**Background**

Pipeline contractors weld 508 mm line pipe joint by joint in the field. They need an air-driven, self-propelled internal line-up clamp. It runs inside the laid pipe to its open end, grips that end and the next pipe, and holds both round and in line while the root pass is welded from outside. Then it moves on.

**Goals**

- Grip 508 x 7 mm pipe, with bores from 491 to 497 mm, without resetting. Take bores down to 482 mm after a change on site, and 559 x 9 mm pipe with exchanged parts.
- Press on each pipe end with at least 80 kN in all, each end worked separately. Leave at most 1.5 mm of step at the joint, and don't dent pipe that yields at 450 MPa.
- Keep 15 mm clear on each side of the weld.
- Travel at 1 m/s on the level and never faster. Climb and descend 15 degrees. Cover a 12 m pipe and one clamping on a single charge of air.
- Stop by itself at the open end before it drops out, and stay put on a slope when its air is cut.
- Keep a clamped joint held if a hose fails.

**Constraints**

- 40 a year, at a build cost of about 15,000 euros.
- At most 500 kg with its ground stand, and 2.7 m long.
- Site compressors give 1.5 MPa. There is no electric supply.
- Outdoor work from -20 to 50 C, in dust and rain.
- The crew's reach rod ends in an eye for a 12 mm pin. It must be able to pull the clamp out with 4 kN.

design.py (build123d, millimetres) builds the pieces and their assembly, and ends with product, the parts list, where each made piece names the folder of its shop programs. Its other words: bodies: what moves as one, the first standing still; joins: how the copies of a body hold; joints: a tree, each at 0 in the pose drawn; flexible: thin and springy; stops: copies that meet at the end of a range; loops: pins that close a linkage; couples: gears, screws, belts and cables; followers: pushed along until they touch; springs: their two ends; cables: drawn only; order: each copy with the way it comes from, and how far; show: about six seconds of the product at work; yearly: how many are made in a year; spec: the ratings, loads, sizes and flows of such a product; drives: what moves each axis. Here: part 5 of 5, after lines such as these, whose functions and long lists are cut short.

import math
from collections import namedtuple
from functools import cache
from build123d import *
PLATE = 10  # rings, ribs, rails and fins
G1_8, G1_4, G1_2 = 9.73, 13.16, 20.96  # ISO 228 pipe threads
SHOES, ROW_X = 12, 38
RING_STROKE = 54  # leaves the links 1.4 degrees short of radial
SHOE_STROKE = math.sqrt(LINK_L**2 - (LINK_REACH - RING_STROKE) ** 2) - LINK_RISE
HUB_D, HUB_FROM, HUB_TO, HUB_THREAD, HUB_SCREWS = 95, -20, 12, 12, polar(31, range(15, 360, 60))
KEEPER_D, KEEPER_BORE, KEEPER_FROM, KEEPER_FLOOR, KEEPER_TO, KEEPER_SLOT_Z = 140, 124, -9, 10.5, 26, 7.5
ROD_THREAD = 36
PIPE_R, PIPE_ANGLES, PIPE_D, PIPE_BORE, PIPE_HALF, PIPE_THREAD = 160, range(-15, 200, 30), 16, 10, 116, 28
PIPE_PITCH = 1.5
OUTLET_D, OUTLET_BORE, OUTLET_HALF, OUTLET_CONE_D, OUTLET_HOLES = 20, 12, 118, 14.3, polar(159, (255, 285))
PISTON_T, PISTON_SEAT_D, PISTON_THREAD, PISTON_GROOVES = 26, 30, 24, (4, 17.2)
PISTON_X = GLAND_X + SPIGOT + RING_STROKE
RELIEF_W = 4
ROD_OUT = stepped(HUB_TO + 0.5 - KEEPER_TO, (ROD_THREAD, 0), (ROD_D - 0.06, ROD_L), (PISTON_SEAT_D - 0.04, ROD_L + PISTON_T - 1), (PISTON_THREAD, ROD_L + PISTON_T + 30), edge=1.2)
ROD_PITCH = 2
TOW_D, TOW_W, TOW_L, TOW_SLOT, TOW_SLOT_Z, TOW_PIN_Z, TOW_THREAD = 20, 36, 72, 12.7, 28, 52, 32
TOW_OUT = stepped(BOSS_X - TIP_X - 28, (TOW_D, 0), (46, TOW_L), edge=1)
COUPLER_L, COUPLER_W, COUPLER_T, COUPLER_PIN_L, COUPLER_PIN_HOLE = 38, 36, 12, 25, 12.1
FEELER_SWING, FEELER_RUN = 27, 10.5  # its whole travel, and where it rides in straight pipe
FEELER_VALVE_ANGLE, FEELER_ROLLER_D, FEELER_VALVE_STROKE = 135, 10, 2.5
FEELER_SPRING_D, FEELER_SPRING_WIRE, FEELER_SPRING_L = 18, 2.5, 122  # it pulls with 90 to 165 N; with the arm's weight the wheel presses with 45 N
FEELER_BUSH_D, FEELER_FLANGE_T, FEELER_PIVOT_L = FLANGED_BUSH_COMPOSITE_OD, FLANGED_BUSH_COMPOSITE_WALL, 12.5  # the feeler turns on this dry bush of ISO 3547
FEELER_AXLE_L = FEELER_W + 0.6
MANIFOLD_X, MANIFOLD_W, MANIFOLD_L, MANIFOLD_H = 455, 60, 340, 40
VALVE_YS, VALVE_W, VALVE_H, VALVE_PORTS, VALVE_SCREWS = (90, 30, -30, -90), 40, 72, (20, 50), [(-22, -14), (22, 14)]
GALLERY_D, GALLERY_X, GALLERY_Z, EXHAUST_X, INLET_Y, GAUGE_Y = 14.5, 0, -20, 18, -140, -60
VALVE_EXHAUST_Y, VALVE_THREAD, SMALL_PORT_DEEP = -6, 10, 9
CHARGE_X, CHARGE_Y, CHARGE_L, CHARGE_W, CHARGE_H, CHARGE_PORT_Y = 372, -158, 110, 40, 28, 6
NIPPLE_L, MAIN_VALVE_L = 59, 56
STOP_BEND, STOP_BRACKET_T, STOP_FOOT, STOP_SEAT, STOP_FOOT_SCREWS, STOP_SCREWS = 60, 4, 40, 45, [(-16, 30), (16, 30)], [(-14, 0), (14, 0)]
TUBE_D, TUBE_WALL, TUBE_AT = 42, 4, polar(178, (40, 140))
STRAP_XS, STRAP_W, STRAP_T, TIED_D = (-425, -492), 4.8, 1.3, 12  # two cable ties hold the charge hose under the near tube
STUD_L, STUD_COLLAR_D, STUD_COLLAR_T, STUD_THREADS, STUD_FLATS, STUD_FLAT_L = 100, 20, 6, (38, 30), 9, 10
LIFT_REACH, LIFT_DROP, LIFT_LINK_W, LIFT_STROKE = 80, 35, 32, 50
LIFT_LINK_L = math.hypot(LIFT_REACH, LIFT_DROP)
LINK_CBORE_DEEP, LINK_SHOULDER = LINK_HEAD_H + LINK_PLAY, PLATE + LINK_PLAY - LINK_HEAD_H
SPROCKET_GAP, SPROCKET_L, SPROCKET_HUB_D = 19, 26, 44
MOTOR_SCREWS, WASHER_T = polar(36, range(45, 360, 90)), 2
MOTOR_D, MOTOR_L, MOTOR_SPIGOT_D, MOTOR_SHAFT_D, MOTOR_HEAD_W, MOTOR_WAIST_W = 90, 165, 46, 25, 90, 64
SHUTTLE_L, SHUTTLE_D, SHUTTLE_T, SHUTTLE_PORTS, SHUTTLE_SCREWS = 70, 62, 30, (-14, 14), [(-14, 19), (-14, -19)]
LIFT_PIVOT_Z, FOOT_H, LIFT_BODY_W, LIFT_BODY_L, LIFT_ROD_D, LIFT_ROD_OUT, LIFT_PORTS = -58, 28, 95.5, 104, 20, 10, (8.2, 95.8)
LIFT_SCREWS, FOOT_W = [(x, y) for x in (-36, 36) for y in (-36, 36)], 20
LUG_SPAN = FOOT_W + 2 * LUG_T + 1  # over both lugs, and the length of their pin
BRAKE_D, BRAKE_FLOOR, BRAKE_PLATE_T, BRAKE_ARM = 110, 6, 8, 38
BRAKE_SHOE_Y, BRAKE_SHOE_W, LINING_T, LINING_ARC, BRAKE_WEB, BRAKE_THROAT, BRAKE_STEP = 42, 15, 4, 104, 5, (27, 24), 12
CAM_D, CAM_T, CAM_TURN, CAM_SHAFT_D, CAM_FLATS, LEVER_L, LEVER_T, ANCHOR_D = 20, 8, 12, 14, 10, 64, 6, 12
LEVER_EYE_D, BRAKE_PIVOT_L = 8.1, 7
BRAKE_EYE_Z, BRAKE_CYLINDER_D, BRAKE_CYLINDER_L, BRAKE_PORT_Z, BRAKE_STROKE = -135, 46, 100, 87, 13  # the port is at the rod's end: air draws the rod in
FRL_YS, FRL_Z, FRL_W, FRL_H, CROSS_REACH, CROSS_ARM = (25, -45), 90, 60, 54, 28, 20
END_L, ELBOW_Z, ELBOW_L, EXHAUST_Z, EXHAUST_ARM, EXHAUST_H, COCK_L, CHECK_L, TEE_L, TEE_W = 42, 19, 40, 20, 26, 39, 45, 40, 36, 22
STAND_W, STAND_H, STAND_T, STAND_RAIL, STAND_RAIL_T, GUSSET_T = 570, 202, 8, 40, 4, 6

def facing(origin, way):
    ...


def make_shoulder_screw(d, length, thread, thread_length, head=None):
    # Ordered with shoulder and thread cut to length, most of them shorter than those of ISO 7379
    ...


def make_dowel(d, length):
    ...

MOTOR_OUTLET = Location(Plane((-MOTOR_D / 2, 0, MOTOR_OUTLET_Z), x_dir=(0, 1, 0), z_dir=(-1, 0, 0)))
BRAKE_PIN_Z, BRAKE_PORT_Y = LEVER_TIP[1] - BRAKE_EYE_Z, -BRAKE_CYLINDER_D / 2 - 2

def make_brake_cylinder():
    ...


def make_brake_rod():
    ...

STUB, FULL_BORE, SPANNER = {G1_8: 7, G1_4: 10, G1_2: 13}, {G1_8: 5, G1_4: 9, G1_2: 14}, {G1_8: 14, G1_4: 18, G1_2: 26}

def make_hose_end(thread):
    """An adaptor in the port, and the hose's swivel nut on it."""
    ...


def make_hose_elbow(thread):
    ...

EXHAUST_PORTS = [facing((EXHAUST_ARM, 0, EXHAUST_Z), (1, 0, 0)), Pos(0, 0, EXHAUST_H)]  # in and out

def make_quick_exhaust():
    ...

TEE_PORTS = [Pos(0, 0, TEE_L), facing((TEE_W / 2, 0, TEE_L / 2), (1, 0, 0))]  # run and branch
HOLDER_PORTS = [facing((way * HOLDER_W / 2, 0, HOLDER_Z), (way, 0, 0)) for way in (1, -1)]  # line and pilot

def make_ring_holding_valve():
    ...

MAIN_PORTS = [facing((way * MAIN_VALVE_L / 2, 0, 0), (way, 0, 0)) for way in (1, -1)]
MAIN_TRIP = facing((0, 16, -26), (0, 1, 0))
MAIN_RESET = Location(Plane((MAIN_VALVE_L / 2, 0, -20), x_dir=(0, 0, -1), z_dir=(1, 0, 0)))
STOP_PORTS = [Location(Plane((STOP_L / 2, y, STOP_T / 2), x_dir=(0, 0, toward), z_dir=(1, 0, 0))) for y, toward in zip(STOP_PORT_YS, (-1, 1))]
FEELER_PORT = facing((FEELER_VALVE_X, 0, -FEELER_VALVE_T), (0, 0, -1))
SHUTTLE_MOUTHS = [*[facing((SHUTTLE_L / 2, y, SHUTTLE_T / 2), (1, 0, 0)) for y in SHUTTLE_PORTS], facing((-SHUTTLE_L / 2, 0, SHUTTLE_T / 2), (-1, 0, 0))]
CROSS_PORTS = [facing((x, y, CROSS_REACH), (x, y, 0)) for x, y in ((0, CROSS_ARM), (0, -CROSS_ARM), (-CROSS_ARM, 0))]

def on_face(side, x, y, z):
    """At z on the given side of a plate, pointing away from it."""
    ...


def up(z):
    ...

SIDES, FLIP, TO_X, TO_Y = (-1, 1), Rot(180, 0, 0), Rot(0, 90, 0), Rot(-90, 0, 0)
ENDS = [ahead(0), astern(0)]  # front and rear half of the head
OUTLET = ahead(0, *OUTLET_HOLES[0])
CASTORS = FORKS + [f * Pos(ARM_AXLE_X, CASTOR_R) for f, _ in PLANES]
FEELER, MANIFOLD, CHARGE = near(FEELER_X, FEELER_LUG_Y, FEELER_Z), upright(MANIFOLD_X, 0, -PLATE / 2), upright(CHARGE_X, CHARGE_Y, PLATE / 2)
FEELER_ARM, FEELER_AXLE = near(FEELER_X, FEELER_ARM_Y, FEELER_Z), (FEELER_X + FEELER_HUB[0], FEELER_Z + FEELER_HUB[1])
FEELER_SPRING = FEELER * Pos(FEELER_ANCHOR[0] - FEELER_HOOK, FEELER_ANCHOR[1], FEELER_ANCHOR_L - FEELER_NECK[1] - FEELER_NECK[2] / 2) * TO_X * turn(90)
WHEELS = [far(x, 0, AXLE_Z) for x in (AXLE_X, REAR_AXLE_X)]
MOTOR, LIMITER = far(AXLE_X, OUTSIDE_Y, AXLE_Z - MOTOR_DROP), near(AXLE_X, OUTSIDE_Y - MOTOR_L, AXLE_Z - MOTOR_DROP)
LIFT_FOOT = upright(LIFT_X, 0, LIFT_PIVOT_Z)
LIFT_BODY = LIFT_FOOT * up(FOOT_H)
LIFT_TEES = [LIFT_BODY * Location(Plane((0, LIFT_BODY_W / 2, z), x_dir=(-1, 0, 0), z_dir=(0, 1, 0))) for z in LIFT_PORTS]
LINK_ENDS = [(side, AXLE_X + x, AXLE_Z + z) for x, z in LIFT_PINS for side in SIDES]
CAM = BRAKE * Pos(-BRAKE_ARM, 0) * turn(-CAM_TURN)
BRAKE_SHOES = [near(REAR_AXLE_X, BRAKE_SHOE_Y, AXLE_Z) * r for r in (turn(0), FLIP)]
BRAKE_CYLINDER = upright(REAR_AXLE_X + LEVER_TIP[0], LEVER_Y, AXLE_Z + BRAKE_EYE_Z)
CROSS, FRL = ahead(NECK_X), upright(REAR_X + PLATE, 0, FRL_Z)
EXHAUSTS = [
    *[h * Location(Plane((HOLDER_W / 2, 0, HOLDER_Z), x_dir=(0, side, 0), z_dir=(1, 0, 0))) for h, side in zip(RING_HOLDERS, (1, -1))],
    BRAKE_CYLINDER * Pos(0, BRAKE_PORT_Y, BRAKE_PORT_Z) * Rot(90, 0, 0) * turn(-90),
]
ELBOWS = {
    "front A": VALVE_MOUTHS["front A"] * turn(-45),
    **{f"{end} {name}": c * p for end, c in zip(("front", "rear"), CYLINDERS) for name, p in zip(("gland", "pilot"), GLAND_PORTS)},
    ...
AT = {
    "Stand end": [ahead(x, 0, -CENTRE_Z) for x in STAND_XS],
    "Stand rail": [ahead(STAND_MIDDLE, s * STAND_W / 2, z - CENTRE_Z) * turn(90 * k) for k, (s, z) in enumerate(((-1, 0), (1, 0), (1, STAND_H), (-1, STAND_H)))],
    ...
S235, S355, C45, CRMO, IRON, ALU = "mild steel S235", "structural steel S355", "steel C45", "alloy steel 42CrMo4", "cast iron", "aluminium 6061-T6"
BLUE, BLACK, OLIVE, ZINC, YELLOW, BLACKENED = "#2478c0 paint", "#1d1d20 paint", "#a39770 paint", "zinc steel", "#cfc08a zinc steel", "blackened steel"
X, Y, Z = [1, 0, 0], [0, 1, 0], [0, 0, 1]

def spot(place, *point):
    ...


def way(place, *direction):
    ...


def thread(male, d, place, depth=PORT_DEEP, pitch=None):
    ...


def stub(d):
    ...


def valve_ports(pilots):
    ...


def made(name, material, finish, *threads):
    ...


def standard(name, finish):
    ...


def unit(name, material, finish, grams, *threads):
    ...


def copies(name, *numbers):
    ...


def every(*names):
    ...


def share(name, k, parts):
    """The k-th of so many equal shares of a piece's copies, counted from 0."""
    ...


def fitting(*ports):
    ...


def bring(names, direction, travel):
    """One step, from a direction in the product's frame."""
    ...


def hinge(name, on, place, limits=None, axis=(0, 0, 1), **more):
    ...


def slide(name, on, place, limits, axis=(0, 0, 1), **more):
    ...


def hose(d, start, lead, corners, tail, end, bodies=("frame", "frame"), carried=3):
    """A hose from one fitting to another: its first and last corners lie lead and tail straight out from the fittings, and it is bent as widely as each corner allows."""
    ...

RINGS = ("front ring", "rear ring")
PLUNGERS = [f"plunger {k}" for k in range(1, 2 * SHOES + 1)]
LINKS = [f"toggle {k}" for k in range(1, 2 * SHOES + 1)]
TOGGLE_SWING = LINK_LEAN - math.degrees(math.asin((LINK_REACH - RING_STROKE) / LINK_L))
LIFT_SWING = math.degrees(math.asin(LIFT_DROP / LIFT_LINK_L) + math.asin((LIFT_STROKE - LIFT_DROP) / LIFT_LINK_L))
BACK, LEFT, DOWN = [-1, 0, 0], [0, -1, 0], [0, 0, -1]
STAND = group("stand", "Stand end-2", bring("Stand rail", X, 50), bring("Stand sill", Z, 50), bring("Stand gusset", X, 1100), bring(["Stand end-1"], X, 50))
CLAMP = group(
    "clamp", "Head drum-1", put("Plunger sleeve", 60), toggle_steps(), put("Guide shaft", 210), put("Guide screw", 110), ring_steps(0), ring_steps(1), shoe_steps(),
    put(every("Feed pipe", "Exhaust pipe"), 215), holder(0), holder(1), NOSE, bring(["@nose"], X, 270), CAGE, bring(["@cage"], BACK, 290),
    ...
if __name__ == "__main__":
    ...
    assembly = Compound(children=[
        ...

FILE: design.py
        *[place * make_brake_cylinder() for place in AT["Brake cylinder"]],  # Brake cylinder
        *[place * make_brake_rod() for place in AT["Brake cylinder rod"]],  # Brake cylinder rod
        *[place * make_shoulder_screw(10, BRAKE_PIVOT_L, 8, 8) for place in AT["Brake cylinder screw"]],  # Brake cylinder screw
        *[place * make_dowel(8, 16) for place in AT["Brake rod pin"]],  # Brake rod pin
        *[place * make_ring_holding_valve() for place in AT["Ring holding valve"]],  # Ring holding valve
        *[place * make_quick_exhaust() for place in AT["Quick exhaust valve"]],  # Quick exhaust valve
        *[place * make_hose_end(G1_4) for place in AT["Hose end"]],  # Hose end
        *[place * make_hose_end(G1_8) for place in AT["Small hose end"]],  # Small hose end
        *[place * make_hose_elbow(G1_4) for place in AT["Hose elbow"]],  # Hose elbow
        *[place * make_hose_elbow(G1_8) for place in AT["Small hose elbow"]],  # Small hose elbow
    ])

product = {
    "name": "Self-propelled pneumatic internal pipe line-up clamp, 508 mm",
    "yearly": 40,
    "pieces": {
        "Stand end": made("Stand end", S235, BLUE),
        "Stand rail": made("Stand rail", S235, BLUE),
        "Stand sill": made("Stand sill", S235, BLUE),
        "Stand gusset": made("Stand gusset", S235, BLUE),
        "Head drum": made("Head drum", IRON, BLACK),
        "Guide shaft": made("Guide shaft", CRMO, "steel"),
        "Guide screw": standard("ISO10642 M8x20", BLACKENED),
        "Plunger sleeve": made("Plunger sleeve", "phosphor bronze", "bronze"),
        "Plunger": made("Plunger", CRMO, BLACKENED),
        "Toggle link": made("Toggle link", CRMO, BLACKENED),
        "Shoe shim": made("Shoe shim", S235, BLACKENED),
        "Shoe": made("Shoe", CRMO, BLACKENED),
        "Shoe screw": standard("ISO4762 M12x25", BLACKENED),
        "Shoe roller": made("Shoe roller", "bearing steel 100Cr6", BLACKENED),
        "Roller pin": unit("hardened dowel pin 10 m6 x 40, ISO 8734", "bearing steel", BLACKENED, 24),
        "Inner hub": made("Inner hub", CRMO, BLACKENED),
        "Guide bush": unit("sintered bronze bush 20 x 26 x 20", "sintered bronze", "bronze", 29),
        "Outer hub": made("Outer hub", CRMO, BLACKENED, thread(False, ROD_THREAD, up(KEEPER_TO), KEEPER_TO - HUB_TO, ROD_PITCH)),
        "Hub screw": standard("ISO4762 M8x35", BLACKENED),
        "Piston rod": made("Piston rod", CRMO, "chrome", thread(True, ROD_THREAD, up(-RELIEF_W), -ROD_OUT[0][1] - RELIEF_W, ROD_PITCH), thread(True, PISTON_THREAD, up(ROD_OUT[-1][1]), 27, ROD_PITCH)),
        "Rod O-ring": {"bought": "ORING 24x3", "material": "rubber NBR"},
        "Head cover": made("Head cover", S355, ZINC),
        "Gland housing": made("Gland housing", IRON, "#c4c4c2 paint"),
        "Rod seal": unit("rod seal 50 x 60 x 7, polyurethane u-cup", "polyurethane rubber", "blue rubber", 6),
        "Gland bush": unit("sintered bronze bush 50 x 60 x 20", "sintered bronze", "bronze", 116),
        "Gland screw": standard("ISO4762 M8x25", BLACKENED),
        "Breather": unit("sintered silencer G1/4", "brass", "brass", 30, stub(G1_4)),
        "Cylinder barrel": made("Cylinder barrel", S355, "#55524c paint"),
        "Spigot O-ring": {"bought": "ORING 193x4", "material": "rubber NBR"},
        "Piston": made("Piston", ALU, "aluminium"),
        "Piston O-ring": {"bought": "ORING 193x4", "material": "rubber NBR"},
        "Piston nut": standard("ISO10511 M24x2", ZINC),
        "Cylinder cap": made("Cylinder cap", S355, ZINC),
        "Tie screw": standard("ISO4762 M8x150", YELLOW),
        "Head flange": made("Head flange", S235, BLUE),
        "Flange screw": standard("ISO4762 M10x40", BLACKENED),
        "Feed pipe": made("Feed pipe", S235, ZINC, *[thread(True, PIPE_D, on_face(s, 0, 0, PIPE_HALF), PIPE_THREAD, PIPE_PITCH) for s in SIDES]),
        "Pipe nut": standard("ISO4035 M16x1.5", YELLOW),
        "Swivel hose end": unit("crimped hose end with swivel nut M16 x 1.5, bore 10", "steel", ZINC, 70, thread(False, PIPE_D, up(0), 12, PIPE_PITCH)),
        "Exhaust pipe": made("Exhaust pipe", S235, ZINC, *[thread(True, OUTLET_D, on_face(s, 0, 0, OUTLET_HALF), PIPE_THREAD, PIPE_PITCH) for s in SIDES]),
        "Exhaust pipe nut": standard("ISO4035 M20x1.5", YELLOW),
        "Exhaust hose end": unit("crimped hose end with swivel nut M20 x 1.5, bore 12", "steel", ZINC, 95, thread(False, OUTLET_D, up(0), 12, PIPE_PITCH)),
        "Speed throttle": unit("exhaust throttle with locking knob, sealed opening stop and silencer, swivel nut M20 x 1.5, bore 12", "brass", "#55524c paint", 380, thread(False, OUTLET_D, up(0), 12, PIPE_PITCH)),
        "Nose rib": made("Nose rib", S235, BLUE),
        "Button rib": made("Button rib", S235, BLUE),
        "Level rib": made("Level rib", S235, BLUE),
        "Nose boss": made("Nose boss", S235, BLUE),
        "Nose bumper": made("Nose bumper", S235, BLUE),
        "Nose skid": made("Nose skid", S355, "#46464a paint"),
        "Skid bolt": standard("ISO4017 M10x30", BLACKENED),
        "Skid nut": standard("ISO7040 M10", BLACKENED),
        "Tow clevis": made("Tow clevis", C45, ZINC, thread(True, TOW_D, up(TOW_OUT[0][1] + TOW_THREAD), TOW_THREAD)),
        "Tow nut": standard("ISO7040 M20", ZINC),
        "Rod coupler": made("Rod coupler", S355, ZINC),
        "Coupler screw": unit("shoulder screw 12 x 25, M10, 12.9", "alloy steel", BLACKENED, 42, thread(True, 10, up(-COUPLER_PIN_L), 11)),
        "Feeler bridge": made("Feeler bridge", S235, BLUE),
        "Feeler lug": made("Feeler lug", S235, BLUE),
        "Feeler anchor pin": unit("grooved pin with a neck for a spring's hook, DIN 1469, 10 x 26", "steel", ZINC, 15),
        "Feeler arm": made("Feeler arm", S235, BLACK),
        "Feeler bush": unit("flanged composite bush 16 x 18 x 12, flange 24", "mild steel strip with sintered bronze and PTFE lining", "tin-plated steel", 6.29),
        "Feeler stop pin": unit("grooved pin with a neck for a spring's hook, DIN 1469, 10 x 40", "steel", ZINC, 23),
        "Feeler spring": made("Feeler spring", "spring steel", ZINC),
        "Feeler pivot": unit("shoulder screw 16 x 12.5, M12, 12.9", "alloy steel", BLACKENED, 64, thread(True, 12, up(-FEELER_PIVOT_L), PLATE)),
        "Feeler wheel": made("Feeler wheel", "acetal (POM)", "black plastic"),
        "Feeler axle": unit("shoulder screw 16 x 24.5, M12, 12.9", "alloy steel", BLACKENED, 82, thread(True, 12, up(-FEELER_AXLE_L), 10)),
        "Feeler valve": unit("3/2 roller plunger bleed valve G1/8, sprung open, shut while pressed, 12 N", "aluminium", "grey paint", 75, thread(False, G1_8, FEELER_PORT, SMALL_PORT_DEEP)),
        "Feeler valve plunger": unit("3/2 roller plunger bleed valve G1/8, sprung open, shut while pressed, 12 N", "stainless steel", "stainless steel", 14),
        "Feeler valve screw": standard("ISO4762 M5x30", BLACKENED),
        "Valve manifold": made("Valve manifold", ALU, "aluminium"),
        "Manifold screw": standard("ISO4762 M8x50", BLACKENED),
        "Gallery plug": unit("screw plug DIN 906 M16 x 1.5", "steel", ZINC, 12, thread(True, 16, up(0), 10, 1.5)),
        "Silencer": unit("sintered silencer G1/4", "brass", "brass", 30, stub(G1_4)),
        "Lift valve": unit("5/2 lever valve G1/4, manifold mounted, detented", "aluminium", OLIVE, 620, *valve_ports(())),
        "Ring valve": unit("5/2 bleed-operated spool valve G1/4, manifold mounted", "aluminium", "#b9b6ac paint", 560, *valve_ports(VALVE_PORTS)),
        "Drive valve": unit("5/3 lever valve G1/4, manifold mounted, sprung to an exhausting centre, with air-held detent", "aluminium", OLIVE, 640, *valve_ports(VALVE_PORTS[:1])),
        "Valve screw": standard("ISO4762 M5x80", BLACKENED),
        "Bleed valve": unit("pull-wire bleed valve G1/8", "brass", "brass", 45, stub(G1_8)),
        "Long nipple": unit("long hexagon nipple G1/4 x 80", "brass", "brass", 115, stub(G1_4), thread(True, G1_4, up(NIPPLE_L + STUB[G1_4]), STUB[G1_4])),
        "Main valve": unit("3/2 shut-off and dump valve G1/4, bleed-operated both ways from its inlet, shutting overrides, with hand lever", "aluminium", "#8d8478 paint", 300, *[thread(False, G1_4, p) for p in MAIN_PORTS], *[thread(False, G1_8, p, SMALL_PORT_DEEP) for p in (MAIN_TRIP, MAIN_RESET)]),
        "Supply tee": unit("run tee G1/4, male, female, with G1/8 branch", "brass", "brass", 100, stub(G1_4), thread(False, G1_4, TEE_PORTS[0]), thread(False, G1_8, TEE_PORTS[1], SMALL_PORT_DEEP)),
        "Button bracket": made("Button bracket", S235, BLUE),
        "Button bracket screw": standard("ISO4762 M6x12", BLACKENED),
        "Stop button": unit("emergency stop bleed valve G1/8, latching mushroom head 40, twist to release", "aluminium", "#c4bcb4 paint", 190, *[thread(False, G1_8, p, SMALL_PORT_DEEP) for p in STOP_PORTS], *[thread(False, 6, on_face(-1, x, y, 0), 10) for x, y in STOP_SCREWS]),
        "Stop button head": unit("emergency stop bleed valve G1/8, latching mushroom head 40, twist to release", "polyamide", "#a8322a plastic", 12),
        "Stop button screw": standard("ISO4762 M6x12", BLACKENED),
        "Charge block": made("Charge block", ALU, "aluminium"),
        "Charge block screw": standard("ISO4762 M6x35", BLACKENED),
        "Charge coupling": unit("self-sealing quick coupling plug G1/4, 35 bar", "steel", ZINC, 90, stub(G1_4)),
        "Pressure gauge": unit("back-entry pressure gauge 40, 0 to 25 bar, G1/8", "steel", BLACK, 65, stub(G1_8)),
        "Middle ring": made("Middle ring", S235, BLUE),
        "Cage rib": made("Cage rib", S235, BLUE),
        "Cage hoop": made("Cage hoop", S235, BLUE),
        "Cage rail": made("Cage rail", S235, BLUE),
        "Middle bolt": standard("ISO4017 M10x30", BLACKENED),
        "Middle nut": standard("ISO7040 M10", BLACKENED),
        "Rear ring": made("Rear ring", S235, BLUE),
        "Frame tube": made("Frame tube", S235, BLUE),
        "Cable tie": {**unit("cable tie 4.8 x 250, nylon, 220 N", "nylon", "white plastic", 2), "flexible": True},
        "Frame rail": made("Frame rail", S235, BLUE),
        "Lift bearer": made("Lift bearer", S235, BLUE),
        "Lift lug": made("Lift lug", S235, BLUE),
        "Rail block": made("Rail block", S235, BLUE),
        "Rail block screw": standard("ISO4017 M10x20", BLACKENED),
        "Fork stud": made("Fork stud", C45, YELLOW, *[thread(True, 12, on_face(s, 0, 0, STUD_L / 2), length) for s, length in zip(SIDES, STUD_THREADS)]),
        "Fork cheek": made("Fork cheek", S235, BLACK),
        "Fork block": made("Fork block", S235, BLACK),
        "Fork nut": standard("ISO4032 M12", YELLOW),
        "Arm cheek": made("Arm cheek", S235, BLACK),
        "Arm shim": made("Arm shim", S235, BLACKENED),
        "Arm spacer": made("Arm spacer", S235, ZINC),
        "Arm pivot bolt": standard("ISO4017 M16x100", ZINC),
        "Arm pivot nut": standard("ISO7040 M16", ZINC),
        "Arm lock bolt": standard("ISO4017 M10x90", BLACKENED),
        "Arm lock nut": standard("ISO7040 M10", ZINC),
        "Support wheel": unit("heavy-duty wheel 100 x 40, bore 12, ball-bearing, crowned cast polyamide on iron, 700 kg", "cast iron", "grey paint", 850),
        "Support wheel tread": unit("heavy-duty wheel 100 x 40, bore 12, ball-bearing, crowned cast polyamide on iron, 700 kg", "polyamide", "#2c2c2e plastic", 105),
        "Support wheel bearings": unit("heavy-duty wheel 100 x 40, bore 12, ball-bearing, crowned cast polyamide on iron, 700 kg", "bearing steel", "steel", 112),
        "Support axle bolt": standard("ISO4017 M12x75", BLACKENED),
        "Support axle nut": standard("ISO7040 M12", ZINC),
        "Tank ring": made("Tank ring", S235, BLUE),
        "Tank fin": made("Tank fin", S235, BLUE),
        "Tank head": made("Tank head", S355, BLUE),
        "Tank shell": made("Tank shell", S355, BLUE),
        "Tank end": made("Tank end", S355, BLUE),
        "Tank socket": made("Tank socket", S355, BLUE),
        "Drain boss": made("Drain boss", S355, BLUE),
        "Drain cock": unit("drain cock G1/4 with wing, 25 bar", "brass", "#3a3632 paint", 28, stub(G1_4)),
        "Tank bolt": standard("ISO4017 M10x35", BLACKENED),
        "Tank nut": standard("ISO7040 M10", BLACKENED),
        "Tank cross": unit("pipe cross G1/2 male, three G1/4 female, 25 bar", "brass", "brass", 190, stub(G1_2), *[thread(False, G1_4, p) for p in CROSS_PORTS]),
        "Relief valve": unit("safety relief valve G1/4, 16.5 bar", "brass", "brass", 55, stub(G1_4)),
        "Stop cock": unit("mini ball valve G1/4, male to female, T handle, 25 bar", "brass", "chrome", 85, stub(G1_4), thread(False, G1_4, up(COCK_L))),
        "Inlet restrictor": unit("restrictor check valve G1/4, 25 bar, free inward, pinhole 0.3 outward", "brass", "brass", 70, stub(G1_4), thread(False, G1_4, up(CHECK_L))),
        "Check valve": unit("check valve G1/4, 25 bar", "brass", "brass", 70, stub(G1_4), thread(False, G1_4, up(CHECK_L))),
        "Air treatment": unit("filter, regulator and lubricator set G1/4, 20 bar in, 8 bar out", "aluminium", "#a9a8a6 paint", 1500, thread(False, G1_4, FRL.inverse() * ELBOWS["filter"]), thread(False, G1_4, FRL.inverse() * ELBOWS["lubricator"]), *[thread(False, 8, facing((0, y, 0), (-1, 0, 0)), 14) for y in FRL_YS]),
        "Regulator knob": unit("filter, regulator and lubricator set G1/4, 20 bar in, 8 bar out", "acetal", "#2f8fd8 plastic", 35),
        "Air treatment screw": standard("ISO4762 M8x20", BLACKENED),
        "Bracket base": made("Bracket base", S235, BLACK),
        "Bracket cheek": made("Bracket cheek", S235, BLACK),
        "Bracket bolt": standard("ISO4017 M10x40", BLACKENED),
        "Bracket nut": standard("ISO7040 M10", BLACKENED),
        "Lift link": made("Lift link", S355, BLACK),
        "Link screw": unit("low-head shoulder screw 16 x 7.3, head 22 x 3, M12, 12.9", "alloy steel", BLACKENED, 28, thread(True, 12, up(-LINK_SHOULDER), 12)),
        "Chain side plate": made("Chain side plate", S235, BLUE),
        "Brake side plate": made("Brake side plate", S235, BLUE),
        "Motor plate": made("Motor plate", S235, BLACK),
        "Motor plate screw": standard("ISO10642 M8x20", BLACKENED),
        "Take-up washer": standard("ISO7089 M10", ZINC),
        "Take-up bolt": standard("ISO4017 M10x25", BLACKENED),
        "Tie bar": made("Tie bar", C45, ZINC),
        "Cross plate": made("Cross plate", S235, BLUE),
        "Tie bar bolt": standard("ISO4017 M10x30", ZINC),
        "Wheel hub": made("Wheel hub", C45, BLACKENED),
        "Wheel tread": unit("press-on tyre 170 x 50 x 120, polyurethane 92 Shore A cast on a steel band, 450 kg", "polyurethane", "#b5a446 plastic", 510),
        "Wheel band": unit("press-on tyre 170 x 50 x 120, polyurethane 92 Shore A cast on a steel band, 450 kg", "steel", BLACKENED, 770),
        "Wheel sprocket": unit("plate sprocket 08B-1, 30 teeth, bore 60, four holes", "steel C45", "steel", 480),
        "Sprocket screw": standard("ISO4762 M8x20", BLACKENED),
        "Wheel chain": unit("roller chain 08B-1, simplex, 66 pitches", "steel", BLACKENED, 585),
        "Drive axle": made("Drive axle", C45, "steel"),
        "Wheel key": unit("parallel key DIN6885 A 10 x 8 x 32", "steel C45", "steel", 19),
        "Hub sleeve": made("Hub sleeve", C45, BLACKENED),
        "Fixed axle": made("Fixed axle", C45, "steel"),
        "Bearing tube": made("Bearing tube", C45, BLACKENED),
        "Axle spacer": made("Axle spacer", C45, BLACKENED),
        "Sprocket spacer": made("Sprocket spacer", C45, BLACKENED),
        "Bearing inner ring": unit("ball bearing 6005-2RS, 25 x 47 x 12, sealed and greased for life", "bearing steel", "steel", 25),
        "Bearing outer ring": unit("ball bearing 6005-2RS, 25 x 47 x 12, sealed and greased for life", "bearing steel", "steel", 55),
        "Axle key": unit("parallel key DIN6885 B 8 x 7 x 25", "steel C45", "steel", 11),
        "Axle sprocket": unit("plate sprocket 10B-1, 18 teeth, on a weld-in hub 44 x 26, bore 25, keyway 8", "steel C45", BLUE, 525),
        "Air motor": unit("piston air motor 0.67 kW with planetary gearbox 36:1, 75 N m at 85 rpm, free 170 rpm, stall 150 N m, reversible, piped exhaust G1/2", "cast iron", BLACK, 6200, *[thread(False, 8, Pos(x, y), 16) for x, y in MOTOR_SCREWS], *[thread(False, 6, on_face(-1, z, x, MOTOR_L), 14) for x, z in SHUTTLE_SCREWS], thread(False, G1_2, MOTOR_OUTLET, 15)),
        "Air motor shaft": unit("piston air motor 0.67 kW with planetary gearbox 36:1, 75 N m at 85 rpm, free 170 rpm, stall 150 N m, reversible, piped exhaust G1/2", "alloy steel", "steel", 400, thread(False, 10, up(SPROCKET_GAP + SPROCKET_L - 0.5), 22)),
        "Exhaust elbow": unit("crimped swivel hose elbow G1/2, bore 14", "steel", ZINC, 190, stub(G1_2)),
        "Motor key": unit("parallel key DIN6885 B 8 x 7 x 25", "steel C45", "steel", 11),
        "Motor sprocket": unit("plate sprocket 10B-1, 15 teeth, on a weld-in hub 44 x 26, bore 25, keyway 8", "steel C45", BLACKENED, 395),
        "Motor chain": unit("roller chain 10B-1, simplex, 38 pitches", "steel", BLACKENED, 570),
        "Sprocket washer": unit("large washer ISO 7093 M10", "steel", ZINC, 12),
        "Shaft end screw": standard("ISO4762 M10x20", BLACKENED),
        "Speed limiter": unit("sandwich plate with two one-way flow controls, bore 9, metering out, set and sealed", "aluminium", OLIVE, 170),
        "Shuttle valve": unit("flange-mounted shuttle valve G1/4, motor and brake interlock", "brass", OLIVE, 700, *[thread(False, G1_4, p) for p in SHUTTLE_MOUTHS]),
        "Shuttle valve screw": standard("ISO4762 M6x60", BLACKENED),
        "Tension block": made("Tension block", S235, ZINC),
        "Axle screw": standard("ISO4762 M10x30", BLACKENED),
        "Tension lug": made("Tension lug", S235, BLUE),
        "Tension lug screw": standard("ISO4762 M6x30", BLACKENED),
        "Tension screw": standard("ISO4017 M8x55", ZINC),
        "Tension nut": standard("ISO4032 M8", ZINC),
        "Lift foot plate": made("Lift foot plate", S235, BLUE),
        "Lift foot eye": made("Lift foot eye", S235, BLUE),
        "Lift foot screw": standard("ISO4762 M10x25", BLACKENED),
        "Lift foot pin": unit("shoulder screw 16 x 45, M12, 12.9", "alloy steel", BLACKENED, 120, thread(True, 12, up(-LUG_SPAN), 18)),
        "Lift foot nut": standard("ISO7040 M12", ZINC),
        "Lift cylinder": unit("compact air cylinder 80 x 50, inside thread M12", "aluminium", "#b3ada4 paint", 1500, *[thread(False, 10, Pos(x, y) * FLIP, 20) for x, y in LIFT_SCREWS], *[thread(False, G1_8, LIFT_BODY.inverse() * p, 9) for p in LIFT_TEES]),
        "Lift cylinder rod": unit("compact air cylinder 80 x 50, inside thread M12", "stainless steel", "stainless steel", 230, thread(False, 12, up(LIFT_BODY_L + LIFT_ROD_OUT), 20)),
        "Rod eye": made("Rod eye", C45, ZINC),
        "Holding valve": unit("pilot-operated check valve G1/8, male to female", "aluminium", "aluminium", 40, stub(G1_8), *[thread(False, G1_8, p, SMALL_PORT_DEEP) for p in TEE_PORTS]),
        "Lift tee": unit("run tee G1/8, male, female, female", "brass", "brass", 105, stub(G1_8), *[thread(False, G1_8, p, SMALL_PORT_DEEP) for p in TEE_PORTS]),
        "Lift relief valve": unit("proportional relief valve G1/8, 9 bar", "brass", "brass", 50, stub(G1_8)),
        "Brake drum": made("Brake drum", IRON, "#c9c9c6 paint"),
        "Brake drum screw": standard("ISO10642 M8x20", BLACKENED),
        "Brake plate": made("Brake plate", S235, ZINC),
        "Brake anchor": made("Brake anchor", CRMO, BLACKENED),
        "Brake cam": made("Brake cam", CRMO, BLACKENED),
        "Brake lever": made("Brake lever", CRMO, BLACKENED),
        "Brake cam nut": standard("ISO7040 M10", ZINC),
        "Brake shoe": made("Brake shoe", CRMO, BLACKENED),
        "Brake lining": unit("moulded brake lining 110 x 15 x 4", "friction material", "#5b4a3a plastic", 12),
        "Brake spring": made("Brake spring", "spring steel", "steel"),
        "Brake cylinder": unit("single-acting air cylinder 40 x 25 with rod clevis, spring extends with 600 N at half stroke", "aluminium", "aluminium", 380, thread(False, G1_4, BRAKE_CYLINDER.inverse() * EXHAUSTS[2])),
        "Brake cylinder rod": unit("single-acting air cylinder 40 x 25 with rod clevis, spring extends with 600 N at half stroke", "stainless steel", "stainless steel", 100),
        "Brake cylinder screw": unit("shoulder screw 10 x 7, M8, 12.9", "alloy steel", BLACKENED, 17, thread(True, 8, up(-BRAKE_PIVOT_L), 8)),
        "Brake rod pin": standard("ISO2338 8x16", "steel"),
        "Ring holding valve": unit("pilot-operated check valve G1/4, screwed into the cylinder's port", "aluminium", "aluminium", 75, stub(G1_4), thread(False, G1_4, HOLDER_PORTS[0]), thread(False, G1_8, HOLDER_PORTS[1], SMALL_PORT_DEEP)),
        "Quick exhaust valve": unit("quick exhaust valve G1/4", "aluminium", YELLOW, 110, stub(G1_4), *[thread(False, G1_4, p) for p in EXHAUST_PORTS]),
        "Hose end": unit("crimped hose end with swivel nut, on a G1/4 adaptor, bore 9", "steel", YELLOW, 60, stub(G1_4)),
        "Small hose end": unit("crimped hose end with swivel nut, on a G1/8 adaptor", "steel", ZINC, 40, stub(G1_8)),
        "Hose elbow": unit("crimped swivel hose elbow G1/4, bore 9", "steel", ZINC, 75, stub(G1_4)),
        "Small hose elbow": unit("crimped swivel hose elbow G1/8", "steel", ZINC, 45, stub(G1_8)),
    },
    # The shoe rollers turn on their pins; the forks and arms of the support wheels are set by their studs and bolts, and clamped;
    # the valves' levers, knobs and plungers move inside bought units. All are taken as fast to what carries them
    "bodies": {
        "frame": ["Stand end-1"],
        **{ring: [c for name in ("Inner hub", "Guide bush", "Outer hub", "Hub screw", "Piston rod", "Rod O-ring", "Piston", "Piston O-ring", "Piston nut") for c in share(name, k, 2)] for k, ring in enumerate(RINGS)},
        **{body: [f"Toggle link-{k}"] for k, body in enumerate(LINKS, 1)},
        **{body: [c for name in ("Plunger", "Shoe shim", "Shoe", "Shoe screw", "Shoe roller", "Roller pin") for c in share(name, k, 2 * SHOES)] for k, body in enumerate(PLUNGERS)},
        **{f"lift link {k}": [f"Lift link-{k}"] for k in range(1, 5)},
        "carrier": every("Chain side plate", "Brake side plate", "Motor plate", "Motor plate screw", "Take-up washer", "Take-up bolt", "Exhaust elbow", "Cross plate", "Tie bar", "Tie bar bolt", "Wheel chain", "Motor chain", "Fixed axle", "Bearing tube", "Air motor", "Speed limiter", "Shuttle valve", "Shuttle valve screw", "Tension block", "Axle screw", "Tension lug", "Tension lug screw", "Tension screw", "Tension nut", "Brake plate", "Brake anchor", "Brake spring", "Brake cylinder screw")
        + copies("Link screw", 1, 2, 3, 4) + copies("Bearing outer ring", 1, 2) + copies("Bearing inner ring", 3, 4) + every("Axle spacer") + fitting("forward", "reverse", "shuttle"),
        "lift barrel": every("Lift foot plate", "Lift foot eye", "Lift foot screw", "Lift cylinder", "Holding valve", "Lift tee", "Lift relief valve") + fitting("raise", "holding pilot", "lower", "lower branch"),
        "lift": every("Lift cylinder rod", "Rod eye"),
        "motor": every("Air motor shaft", "Motor key", "Motor sprocket") + ["Sprocket washer-2", "Shaft end screw-2"],
        "front wheel": every("Drive axle", "Wheel key", "Hub sleeve", "Sprocket spacer", "Axle key", "Axle sprocket") + ["Wheel hub-1", "Wheel tread-1", "Wheel band-1", "Wheel sprocket-1", "Sprocket washer-1", "Shaft end screw-1"] + share("Sprocket screw", 0, 2) + copies("Bearing inner ring", 1, 2),
        "rear wheel": every("Brake drum", "Brake drum screw") + ["Wheel hub-2", "Wheel tread-2", "Wheel band-2", "Wheel sprocket-2"] + share("Sprocket screw", 1, 2) + copies("Bearing outer ring", 3, 4),
        "brake cam": every("Brake cam", "Brake lever", "Brake cam nut"),
        **{f"brake shoe {k}": [f"Brake shoe-{k}", f"Brake lining-{k}"] for k in (1, 2)},
        "brake barrel": ["Brake cylinder-1", "Quick exhaust valve-3"] + fitting("brake"),
        "brake": every("Brake cylinder rod", "Brake rod pin"),
        **{f"support wheel {k}": [f"Support wheel-{k}", f"Support wheel tread-{k}"] for k in range(1, 5)},
        "coupler": ["Rod coupler-1"],
        "feeler": every("Feeler arm", "Feeler bush", "Feeler stop pin", "Feeler axle"),
        "feeler wheel": ["Feeler wheel-1"],
        "feeler plunger": ["Feeler valve plunger-1"],
    },
    # Thread lock goes on the piston rods, on every shoulder screw, and on the guide, hub, shoe, motor plate, take-up,
    # sprocket, brake drum and shaft end screws; it is not listed as a join
    "joins": [
        # MIG fillet welds; the tank's girth seams are groove welds on the heads' joggles
        *[[a, b, "weld"] for a in copies("Stand end") for b in copies("Stand rail")],
        *[[f"Stand sill-{k}", b, "weld"] for k in (1, 2) for b in (f"Stand end-{k}", "Stand rail-1", "Stand rail-2")],
        *[[f"Stand gusset-{k + 1}", f"Stand rail-{rail}", "weld"] for k in range(4) for rail in ((1, 4), (2, 3))[k % 2]],
        *[[f"Stand gusset-{k + 1}", f"Stand end-{k // 2 + 1}", "weld"] for k in range(4)],
        *[[a, b, "weld"] for a in every("Nose rib", "Button rib", "Level rib") for b in ("Head flange-1", "Nose boss-1")],
        ["Nose bumper-1", "Nose rib-2", "weld"], ["Nose bumper-2", "Nose rib-3", "weld"],
        *[[a, "Feeler bridge-1", "weld"] for a in ("Nose rib-2", "Nose rib-3", "Feeler lug-1")],
        *[[a, b, "weld"] for a in every("Cage rib", "Cage rail") for b in ("Head flange-2", "Middle ring-1")],
        *[[f"Cage hoop-{k}", f"Cage rib-{rib}", "weld"] for k in (1, 2) for rib in (k, k + 1)],
        *[[a, b, "weld"] for a in every("Frame tube", "Frame rail") for b in ("Middle ring-2", "Rear ring-1")],
        *[[a, "Lift bearer-1", "weld"] for a in every("Frame rail", "Lift lug")],
        *[[a, "Bracket base-1", "weld"] for a in copies("Bracket cheek")],
        ["Lift foot eye-1", "Lift foot plate-1", "weld"],
        *[[a, b, "weld"] for k in (0, 1) for a in share("Fork cheek", k, 2) for b in share("Fork block", k, 2)],
        *[[a, "Tank shell-1", "weld"] for a in every("Tank head", "Tank end", "Tank fin", "Drain boss")],
        *[[a, b, "weld"] for a in copies("Tank fin") for b in ("Tank ring-1", "Tank head-1")],
        ["Tank socket-1", "Tank head-1", "weld"],
        *[[a, "Frame tube-2", "tie"] for a in copies("Cable tie")],
        ["Head flange-1", "Stand end-1", "rests"], ["Tank ring-1", "Stand end-2", "rests"],
        *[[a, "Head drum-1", "press"] for a in copies("Plunger sleeve")],
        *[[a, f"Shoe-{k + 1}", "press"] for k in range(2 * SHOES) for a in share("Roller pin", k, 2 * SHOES)],
        *[[f"{a}-{k}", f"{b}-{k}", how] for k in (1, 2) for a, b, how in (("Guide bush", "Inner hub", "press"), ("Gland bush", "Gland housing", "press"), ("Wheel band", "Wheel hub", "press"), ("Brake lining", "Brake shoe", "glue"))],
        *[[f"Bearing inner ring-{k}", "Drive axle-1", "press"] for k in (1, 2)],
        *[[f"Bearing outer ring-{k}", seat, "press"] for k, seat in enumerate(("Brake side plate-1", "Wheel hub-2", "Wheel hub-2"), 2)],
        ["Feeler anchor pin-1", "Feeler lug-1", "press"], ["Feeler stop pin-1", "Feeler arm-1", "press"], ["Feeler bush-1", "Feeler arm-1", "press"],
        ["Brake anchor-1", "Brake plate-1", "press"], ["Brake rod pin-1", "Brake cylinder rod-1", "press"],
        ["Regulator knob-1", "Air treatment-1", "press"],  # it sits on the regulator's spindle, and turns with it
        ["Stop button head-1", "Stop button-1", "press"],
    ],
    "joints": [
        *[slide(ring, "frame", ENDS[k] * up(PISTON_X), [0, RING_STROKE], DOWN) for k, ring in enumerate(RINGS)],
        *[hinge(body, RINGS[k // SHOES], AT["Toggle link"][k], [-TOGGLE_SWING - 0.5, 0.5]) for k, body in enumerate(LINKS)],
        *[slide(body, "frame", AT["Plunger"][k], [0, SHOE_STROKE]) for k, body in enumerate(PLUNGERS)],
        *[hinge(f"lift link {k + 1}", "frame", AT["Lift link"][k] * Pos(LIFT_LINK_L, 0), [-LIFT_SWING - 0.5, 0.5], (0, 0, -side)) for k, (side, _, _) in enumerate(LINK_ENDS)],
        hinge("carrier", "lift link 1", AT["Lift link"][0], [-0.5, LIFT_SWING + 0.5]),
        hinge("lift barrel", "frame", LIFT_FOOT, [-4, 1], Y),
        slide("lift", "lift barrel", LIFT_BODY * up(LIFT_BODY_L), [0, LIFT_STROKE]),
        hinge("motor", "carrier", MOTOR, after={"brake": BRAKE_STROKE}),
        hinge("front wheel", "carrier", WHEELS[0]),
        hinge("rear wheel", "carrier", WHEELS[1]),
        hinge("brake barrel", "carrier", BRAKE_CYLINDER, [-2, 2], Y),
        slide("brake", "brake barrel", BRAKE_CYLINDER * up(BRAKE_CYLINDER_L), [0, BRAKE_STROKE], DOWN),
        hinge("brake cam", "carrier", CAM, [0, CAM_TURN]),
        *[hinge(f"brake shoe {k + 1}", "carrier", shoe * Pos(BRAKE_ARM, 0), [0, 2]) for k, shoe in enumerate(BRAKE_SHOES)],
        *[hinge(f"support wheel {k + 1}", "frame", c) for k, c in enumerate(CASTORS)],
        hinge("coupler", "frame", AT["Rod coupler"][0], [-105, 105], slack=True),
        hinge("feeler", "frame", FEELER_ARM, [0, FEELER_SWING], DOWN),
        hinge("feeler wheel", "feeler", AT["Feeler wheel"][0]),
        slide("feeler plunger", "frame", AT["Feeler valve plunger"][0], [0, FEELER_VALVE_STROKE + 0.5]),
    ],
    "stops": [
        *[{"joint": ring, "at": at, "between": [f"Piston-{k}", f"{stop}-{k}"]} for k, ring in enumerate(RINGS, 1) for at, stop in ((0, "Cylinder cap"), (RING_STROKE, "Gland housing"))],
        *[{"joint": "feeler", "at": at, "between": ["Feeler stop pin-1", "Feeler lug-1"]} for at in (0, FEELER_SWING)],
    ],

    "loops": [
        *[{"between": [link, plunger], "at": spot(place), "axis": way(place, *Y)} for link, plunger, place in zip(LINKS, PLUNGERS, AT["Plunger"])],
        *[{"between": [f"lift link {k + 1}", "carrier"], "at": spot(AT["Lift link"][k]), "axis": Y} for k in (1, 2, 3)],
        {"between": ["lift", "carrier"], "at": spot(AT["Tie bar"][0]), "axis": Y},
        {"between": ["brake", "brake cam"], "at": spot(BRAKE_CYLINDER, 0, 0, BRAKE_PIN_Z), "axis": Y},
    ],
    "couples": [
        {"follows": "front wheel", "drive": "motor", "between": ["Motor sprocket-1", "Axle sprocket-1"], "belt": "Motor chain-1"},
        {"follows": "rear wheel", "drive": "front wheel", "between": ["Wheel sprocket-1", "Wheel sprocket-2"], "belt": "Wheel chain-1"},
    ],
    "followers": [
        *[{"joint": f"brake shoe {k}", "between": [f"Brake shoe-{k}", "Brake cam-1"], "toward": 1} for k in (1, 2)],
        {"joint": "feeler plunger", "between": ["Feeler valve plunger-1", "Feeler arm-1"], "toward": -1},
    ],
    "springs": [
        *[{"copy": f"Brake spring-{k}", "from": ["brake shoe 2", spot(p)], "to": ["brake shoe 1", spot(p, 0, 0, 2 * BRAKE_THROAT[1])]} for k, p in enumerate(AT["Brake spring"], 1)],
        {"copy": "Feeler spring-1", "from": ["frame", spot(FEELER_SPRING)], "to": ["feeler", spot(FEELER_SPRING, 0, 0, FEELER_SPRING_L)]},
    ],
    "drives": [
        # 0.8 MPa on a bore of 200. With shims of 4.5 a ring presses with 100 kN in a bore of 491, 130 kN in 494 and 240 kN in 497;
        # shimmed to within 0.7 of a lot's bore, its links come nearly straight, and it presses with up to 440 kN
        *[{"joint": ring, "by": [f"Cylinder barrel-{k}", f"Piston-{k}"], "rated": 25000, "peak": 25000, "speed": 40} for k, ring in enumerate(RINGS, 1)],
        # 0.8 MPa on a bore of 80; over a root bead or in a narrower pipe its relief valve opens at 0.9 MPa, and a tyre bears 4.1 kN
        {"joint": "lift", "by": ["Lift cylinder-1", "Lift cylinder rod-1"], "rated": 4000, "peak": 4500, "speed": 50},
        # 1 m/s on the level, and 0.45 m/s up 15 degrees, where it needs 1.3 of its 2.1 kN at the treads. Every way out of the motor is throttled:
        # the speed limiter and the speed throttle's stop are sealed at 1 m/s down the job's steepest slope, 15 degrees at most, from which it stops in 0.3 to 0.4 m of the 0.47 that the feeler gives
        {"joint": "motor", "by": ["Air motor-1", "Air motor shaft-1"], "rated": 75, "peak": 150, "speed": 840, "brake": True},
        # Air frees the brake with this force, beyond the spring's; after the cam's friction the spring holds 170 N m, or 2 kN at the treads.
        # It sets in under 0.1 s, through its own quick exhaust valve, and also when the tank has fallen to 0.6 MPa, so that air is left for the lift
        {"joint": "brake", "by": ["Brake cylinder-1", "Brake cylinder rod-1"], "rated": 230, "peak": 310, "speed": 200},
    ],
    # All power and control is by air
    # 1.5 MPa: charge coupling > check valve > gauge > pipe 165 > restrictor check valve > tank (relief valve, drain cock) > stop cock > filter and regulator.
    #   A burst charge hose loses only what the restrictor's pinhole passes, which is there to let the gauge read the tank.
    # 0.8 MPa, 1,000 l/min: lubricator > pipe 195 > supply tee > main valve > manifold and gauge, which feeds three valves:
    #   front ring valve > quick exhaust valve > holding valve > front cap, and > front gland > the holding valve's pilot; shifted by two pull-wire bleed valves;
    #   rear ring valve > pipe 75 > quick exhaust valve > holding valve > rear cap, and > pipe 45 > rear gland > pilot; likewise;
    #     a clamped pipe stays held when the manifold is dumped or a hose fails; each cap's exhaust > gland housing > links > breather;
    #   drive valve > pipes 105 and 135 > shuttle valve > speed limiter > motor > exhaust pipe > speed throttle;
    #     the shuttle valve frees the brake whenever either line has air.
    # The supply tee's branch > the manifold's short gallery > lift valve > pipe -15 > holding valve > tee with relief valve > lift cylinder,
    #   and > pipe 15 > tee > its rod end and the holding valve's pilot. So the whole tank keeps the braked wheels on the pipe after an emergency stop,
    #   and makes good what leaks; if a hose bursts, the holding valve keeps them there while the clamp is fetched by its tow clevis.
    #   The lift is raised once, when the clamp is put in the pipe, and stays up from joint to joint.
    # Automatic stop: when the feeler's wheel drops out of the pipe, its cam lets go of its valve, which bleeds the drive valve's detent;
    #   that valve centres and the brake sets. Holding the lever against its spring then inches the rear ring up to the pipe's end.
    # Emergency stop: the latching button, or the pull-wire bleed valve beside it, trips the main valve, which shuts the supply and dumps the manifold,
    #   whatever the levers do. Its lever, or a pull on the wire of its own bleed valve from the reach rod, sets it again, but not while the button is latched.
    #   The drive valve has centred by then, so nothing starts.
    # The pull wires to the bleed valves and the drive lever pass between the ribs; they come with the reach rod, which is site equipment and left out
    "cables": [
        hose(12, "charge block", 35, [], 35, "nose 165"),
        hose(TIED_D, "cage 165", 50, [(-275, -132, 44), (-358, -133, 50), *[(x, TUBE_AT[1][0], TUBE_AT[1][1] - (TUBE_D + TIED_D) / 2) for x in (-398, -540)], (-720, -146, 20)], 110, "tank"),
        hose(14, "cock", 46, [], 86, "filter"),
        hose(16, "lubricator", 70, [(-800, -150, -25), (-640, -148, -56), (-470, -148, -56), (-380, -132, -36), (-275, -132, -36)], 50, "cage 195"),
        hose(16, "nose 195", 20, [], 20, "main valve"),
        hose(12, "front A", 30, [(406, 108, -34)], 40, "front cap"),
        hose(8, "front B", 45, [(325, -8, 140)], 60, "front gland"),
        hose(12, "rear B", 42, [(341, 39, 146)], 80, "nose 75"),
        hose(12, "cage 75", 156, [], 40, "rear cap"),
        hose(8, "rear A", 42, [(341, 102, 102)], 80, "nose 45"),
        hose(8, "cage 45", 25, [(-240, 124, 104), (-240, 64, 125)], 20, "rear gland"),
        hose(10, "lift A", 38, [(330, 132, -40)], 80, "nose -15"),
        hose(10, "lift B", 38, [(325, 146, 48)], 70, "nose 15"),
        hose(10, "cage -15", 50, [(-275, 132, -36), (-380, 132, -36), (-470, 150, -30)], 50, "raise", ("frame", "lift barrel")),
        hose(10, "cage 15", 50, [(-275, 133, 35), (-380, 133, 35), (-520, 162, 45)], 38, "lower", ("frame", "lift barrel")),
        hose(6, "lower branch", 44, [], 44, "holding pilot", ("lift barrel", "lift barrel")),
        hose(14, "drive B", 76, [(307, -40, 152)], 80, "nose 105"),
        hose(14, "drive A", 54, [(300, -113, 90)], 90, "nose 135"),
        hose(14, "cage 105", 46, [(-262, -94, 122), (-400, -98, 82)], 46, "forward", ("frame", "carrier")),
        hose(14, "cage 135", 40, [(-275, -108, 80), (-392, -111, 78)], 66, "reverse", ("frame", "carrier"), carried=2),
        hose(10, "shuttle", 45, [(-740, -55, -20)], 58, "brake", ("carrier", "brake barrel")),
        hose(18, "outlet", 50, [(-275, -30, -135), (-385, -24, -135), (-426, 66, -90)], 56, "motor", ("frame", "carrier"), carried=5),
        hose(8, "front exhaust", 66, [], 147, "front mist"),
        hose(8, "rear exhaust", 26, [(-315, -143, 0)], 130, "rear mist"),
        hose(8, "front pilot", 143, [], 34, "front holder"),
        hose(8, "rear pilot", 124, [], 67, "rear holder"),
        hose(8, "supply branch", 40, [(396, -60, -62)], 26, "lift inlet"),
        hose(6, "feeler", 20, [(470, 10, -104), (504, -30, -88)], 58, "detent"),
        hose(6, "button", 20, [(380, -60, 20)], 24, "trip"),
    ],
    "order": [*STAND, {"put": ["@stand"]}, *CLAMP, *bring(["@clamp"], Z, 150)],
    "show": [
        {"move": {"lift": 40, "feeler": FEELER_RUN}, "seconds": 0.8},
        {"move": {"brake": BRAKE_STROKE}, "seconds": 0.2},
        {"move": {"motor": 1100}, "seconds": 1.4, "steady": True},
        {"move": {"brake": 0, "feeler": 0}, "seconds": 0.2},
        {"move": {"rear ring": RING_STROKE}, "seconds": 1.4},
        {"move": {"feeler": FEELER_SWING}, "seconds": 0.3},
        {"move": {"front ring": RING_STROKE, "feeler": FEELER_RUN}, "seconds": 1.4},
        {"move": {"front ring": 0, "rear ring": 0}, "seconds": 1.4},
        {"move": {"brake": BRAKE_STROKE}, "seconds": 0.2},
        {"move": {"motor": 1600}, "seconds": 0.6, "steady": True},
    ],
    "spec": {
        "size": [2675, STAND_W, None],
        "grams": 465000,
        "use": "outdoor",
        "celsius": [-20, 50],
        "loads": [
            {"in": "Tank shell-1", "bar": 15}, *[{"in": barrel, "bar": 8} for barrel in copies("Cylinder barrel")],
            {"on": "Tow clevis-1", "newtons": 4000, "way": X}, {"on": "Shoe-4", "newtons": 36700, "way": DOWN},
        ],
        "flows": [
            {"of": "air", "bar": 15, "in": spot(CHARGE, CHARGE_L / 2 - 16, CHARGE_PORT_Y, CHARGE_H / 2), "out": spot(CHARGE, 16 - CHARGE_L / 2, CHARGE_PORT_Y, CHARGE_H / 2), "bore": 8},
            {"of": "air", "bar": 8, "in": spot(AT["Feed pipe"][-1], 0, 0, 4 - PIPE_HALF), "out": spot(AT["Feed pipe"][-1], 0, 0, PIPE_HALF - 4), "bore": 8},
            {"of": "air", "bar": 8, "in": spot(OUTLET, 0, 0, 4 - OUTLET_HALF), "out": spot(OUTLET, 0, 0, OUTLET_HALF - 4), "bore": 12},
            {"of": "air", "bar": 8, "in": spot(MANIFOLD, 16 - MANIFOLD_W / 2, INLET_Y, GALLERY_Z), "out": spot(MANIFOLD, GALLERY_X, VALVE_YS[1], -4), "bore": 6},
            {"of": "air", "bar": 8, "in": spot(MANIFOLD, 16 - MANIFOLD_W / 2, -INLET_Y, GALLERY_Z), "out": spot(MANIFOLD, GALLERY_X, VALVE_YS[0], -4), "bore": 6},
        ],
    },
}
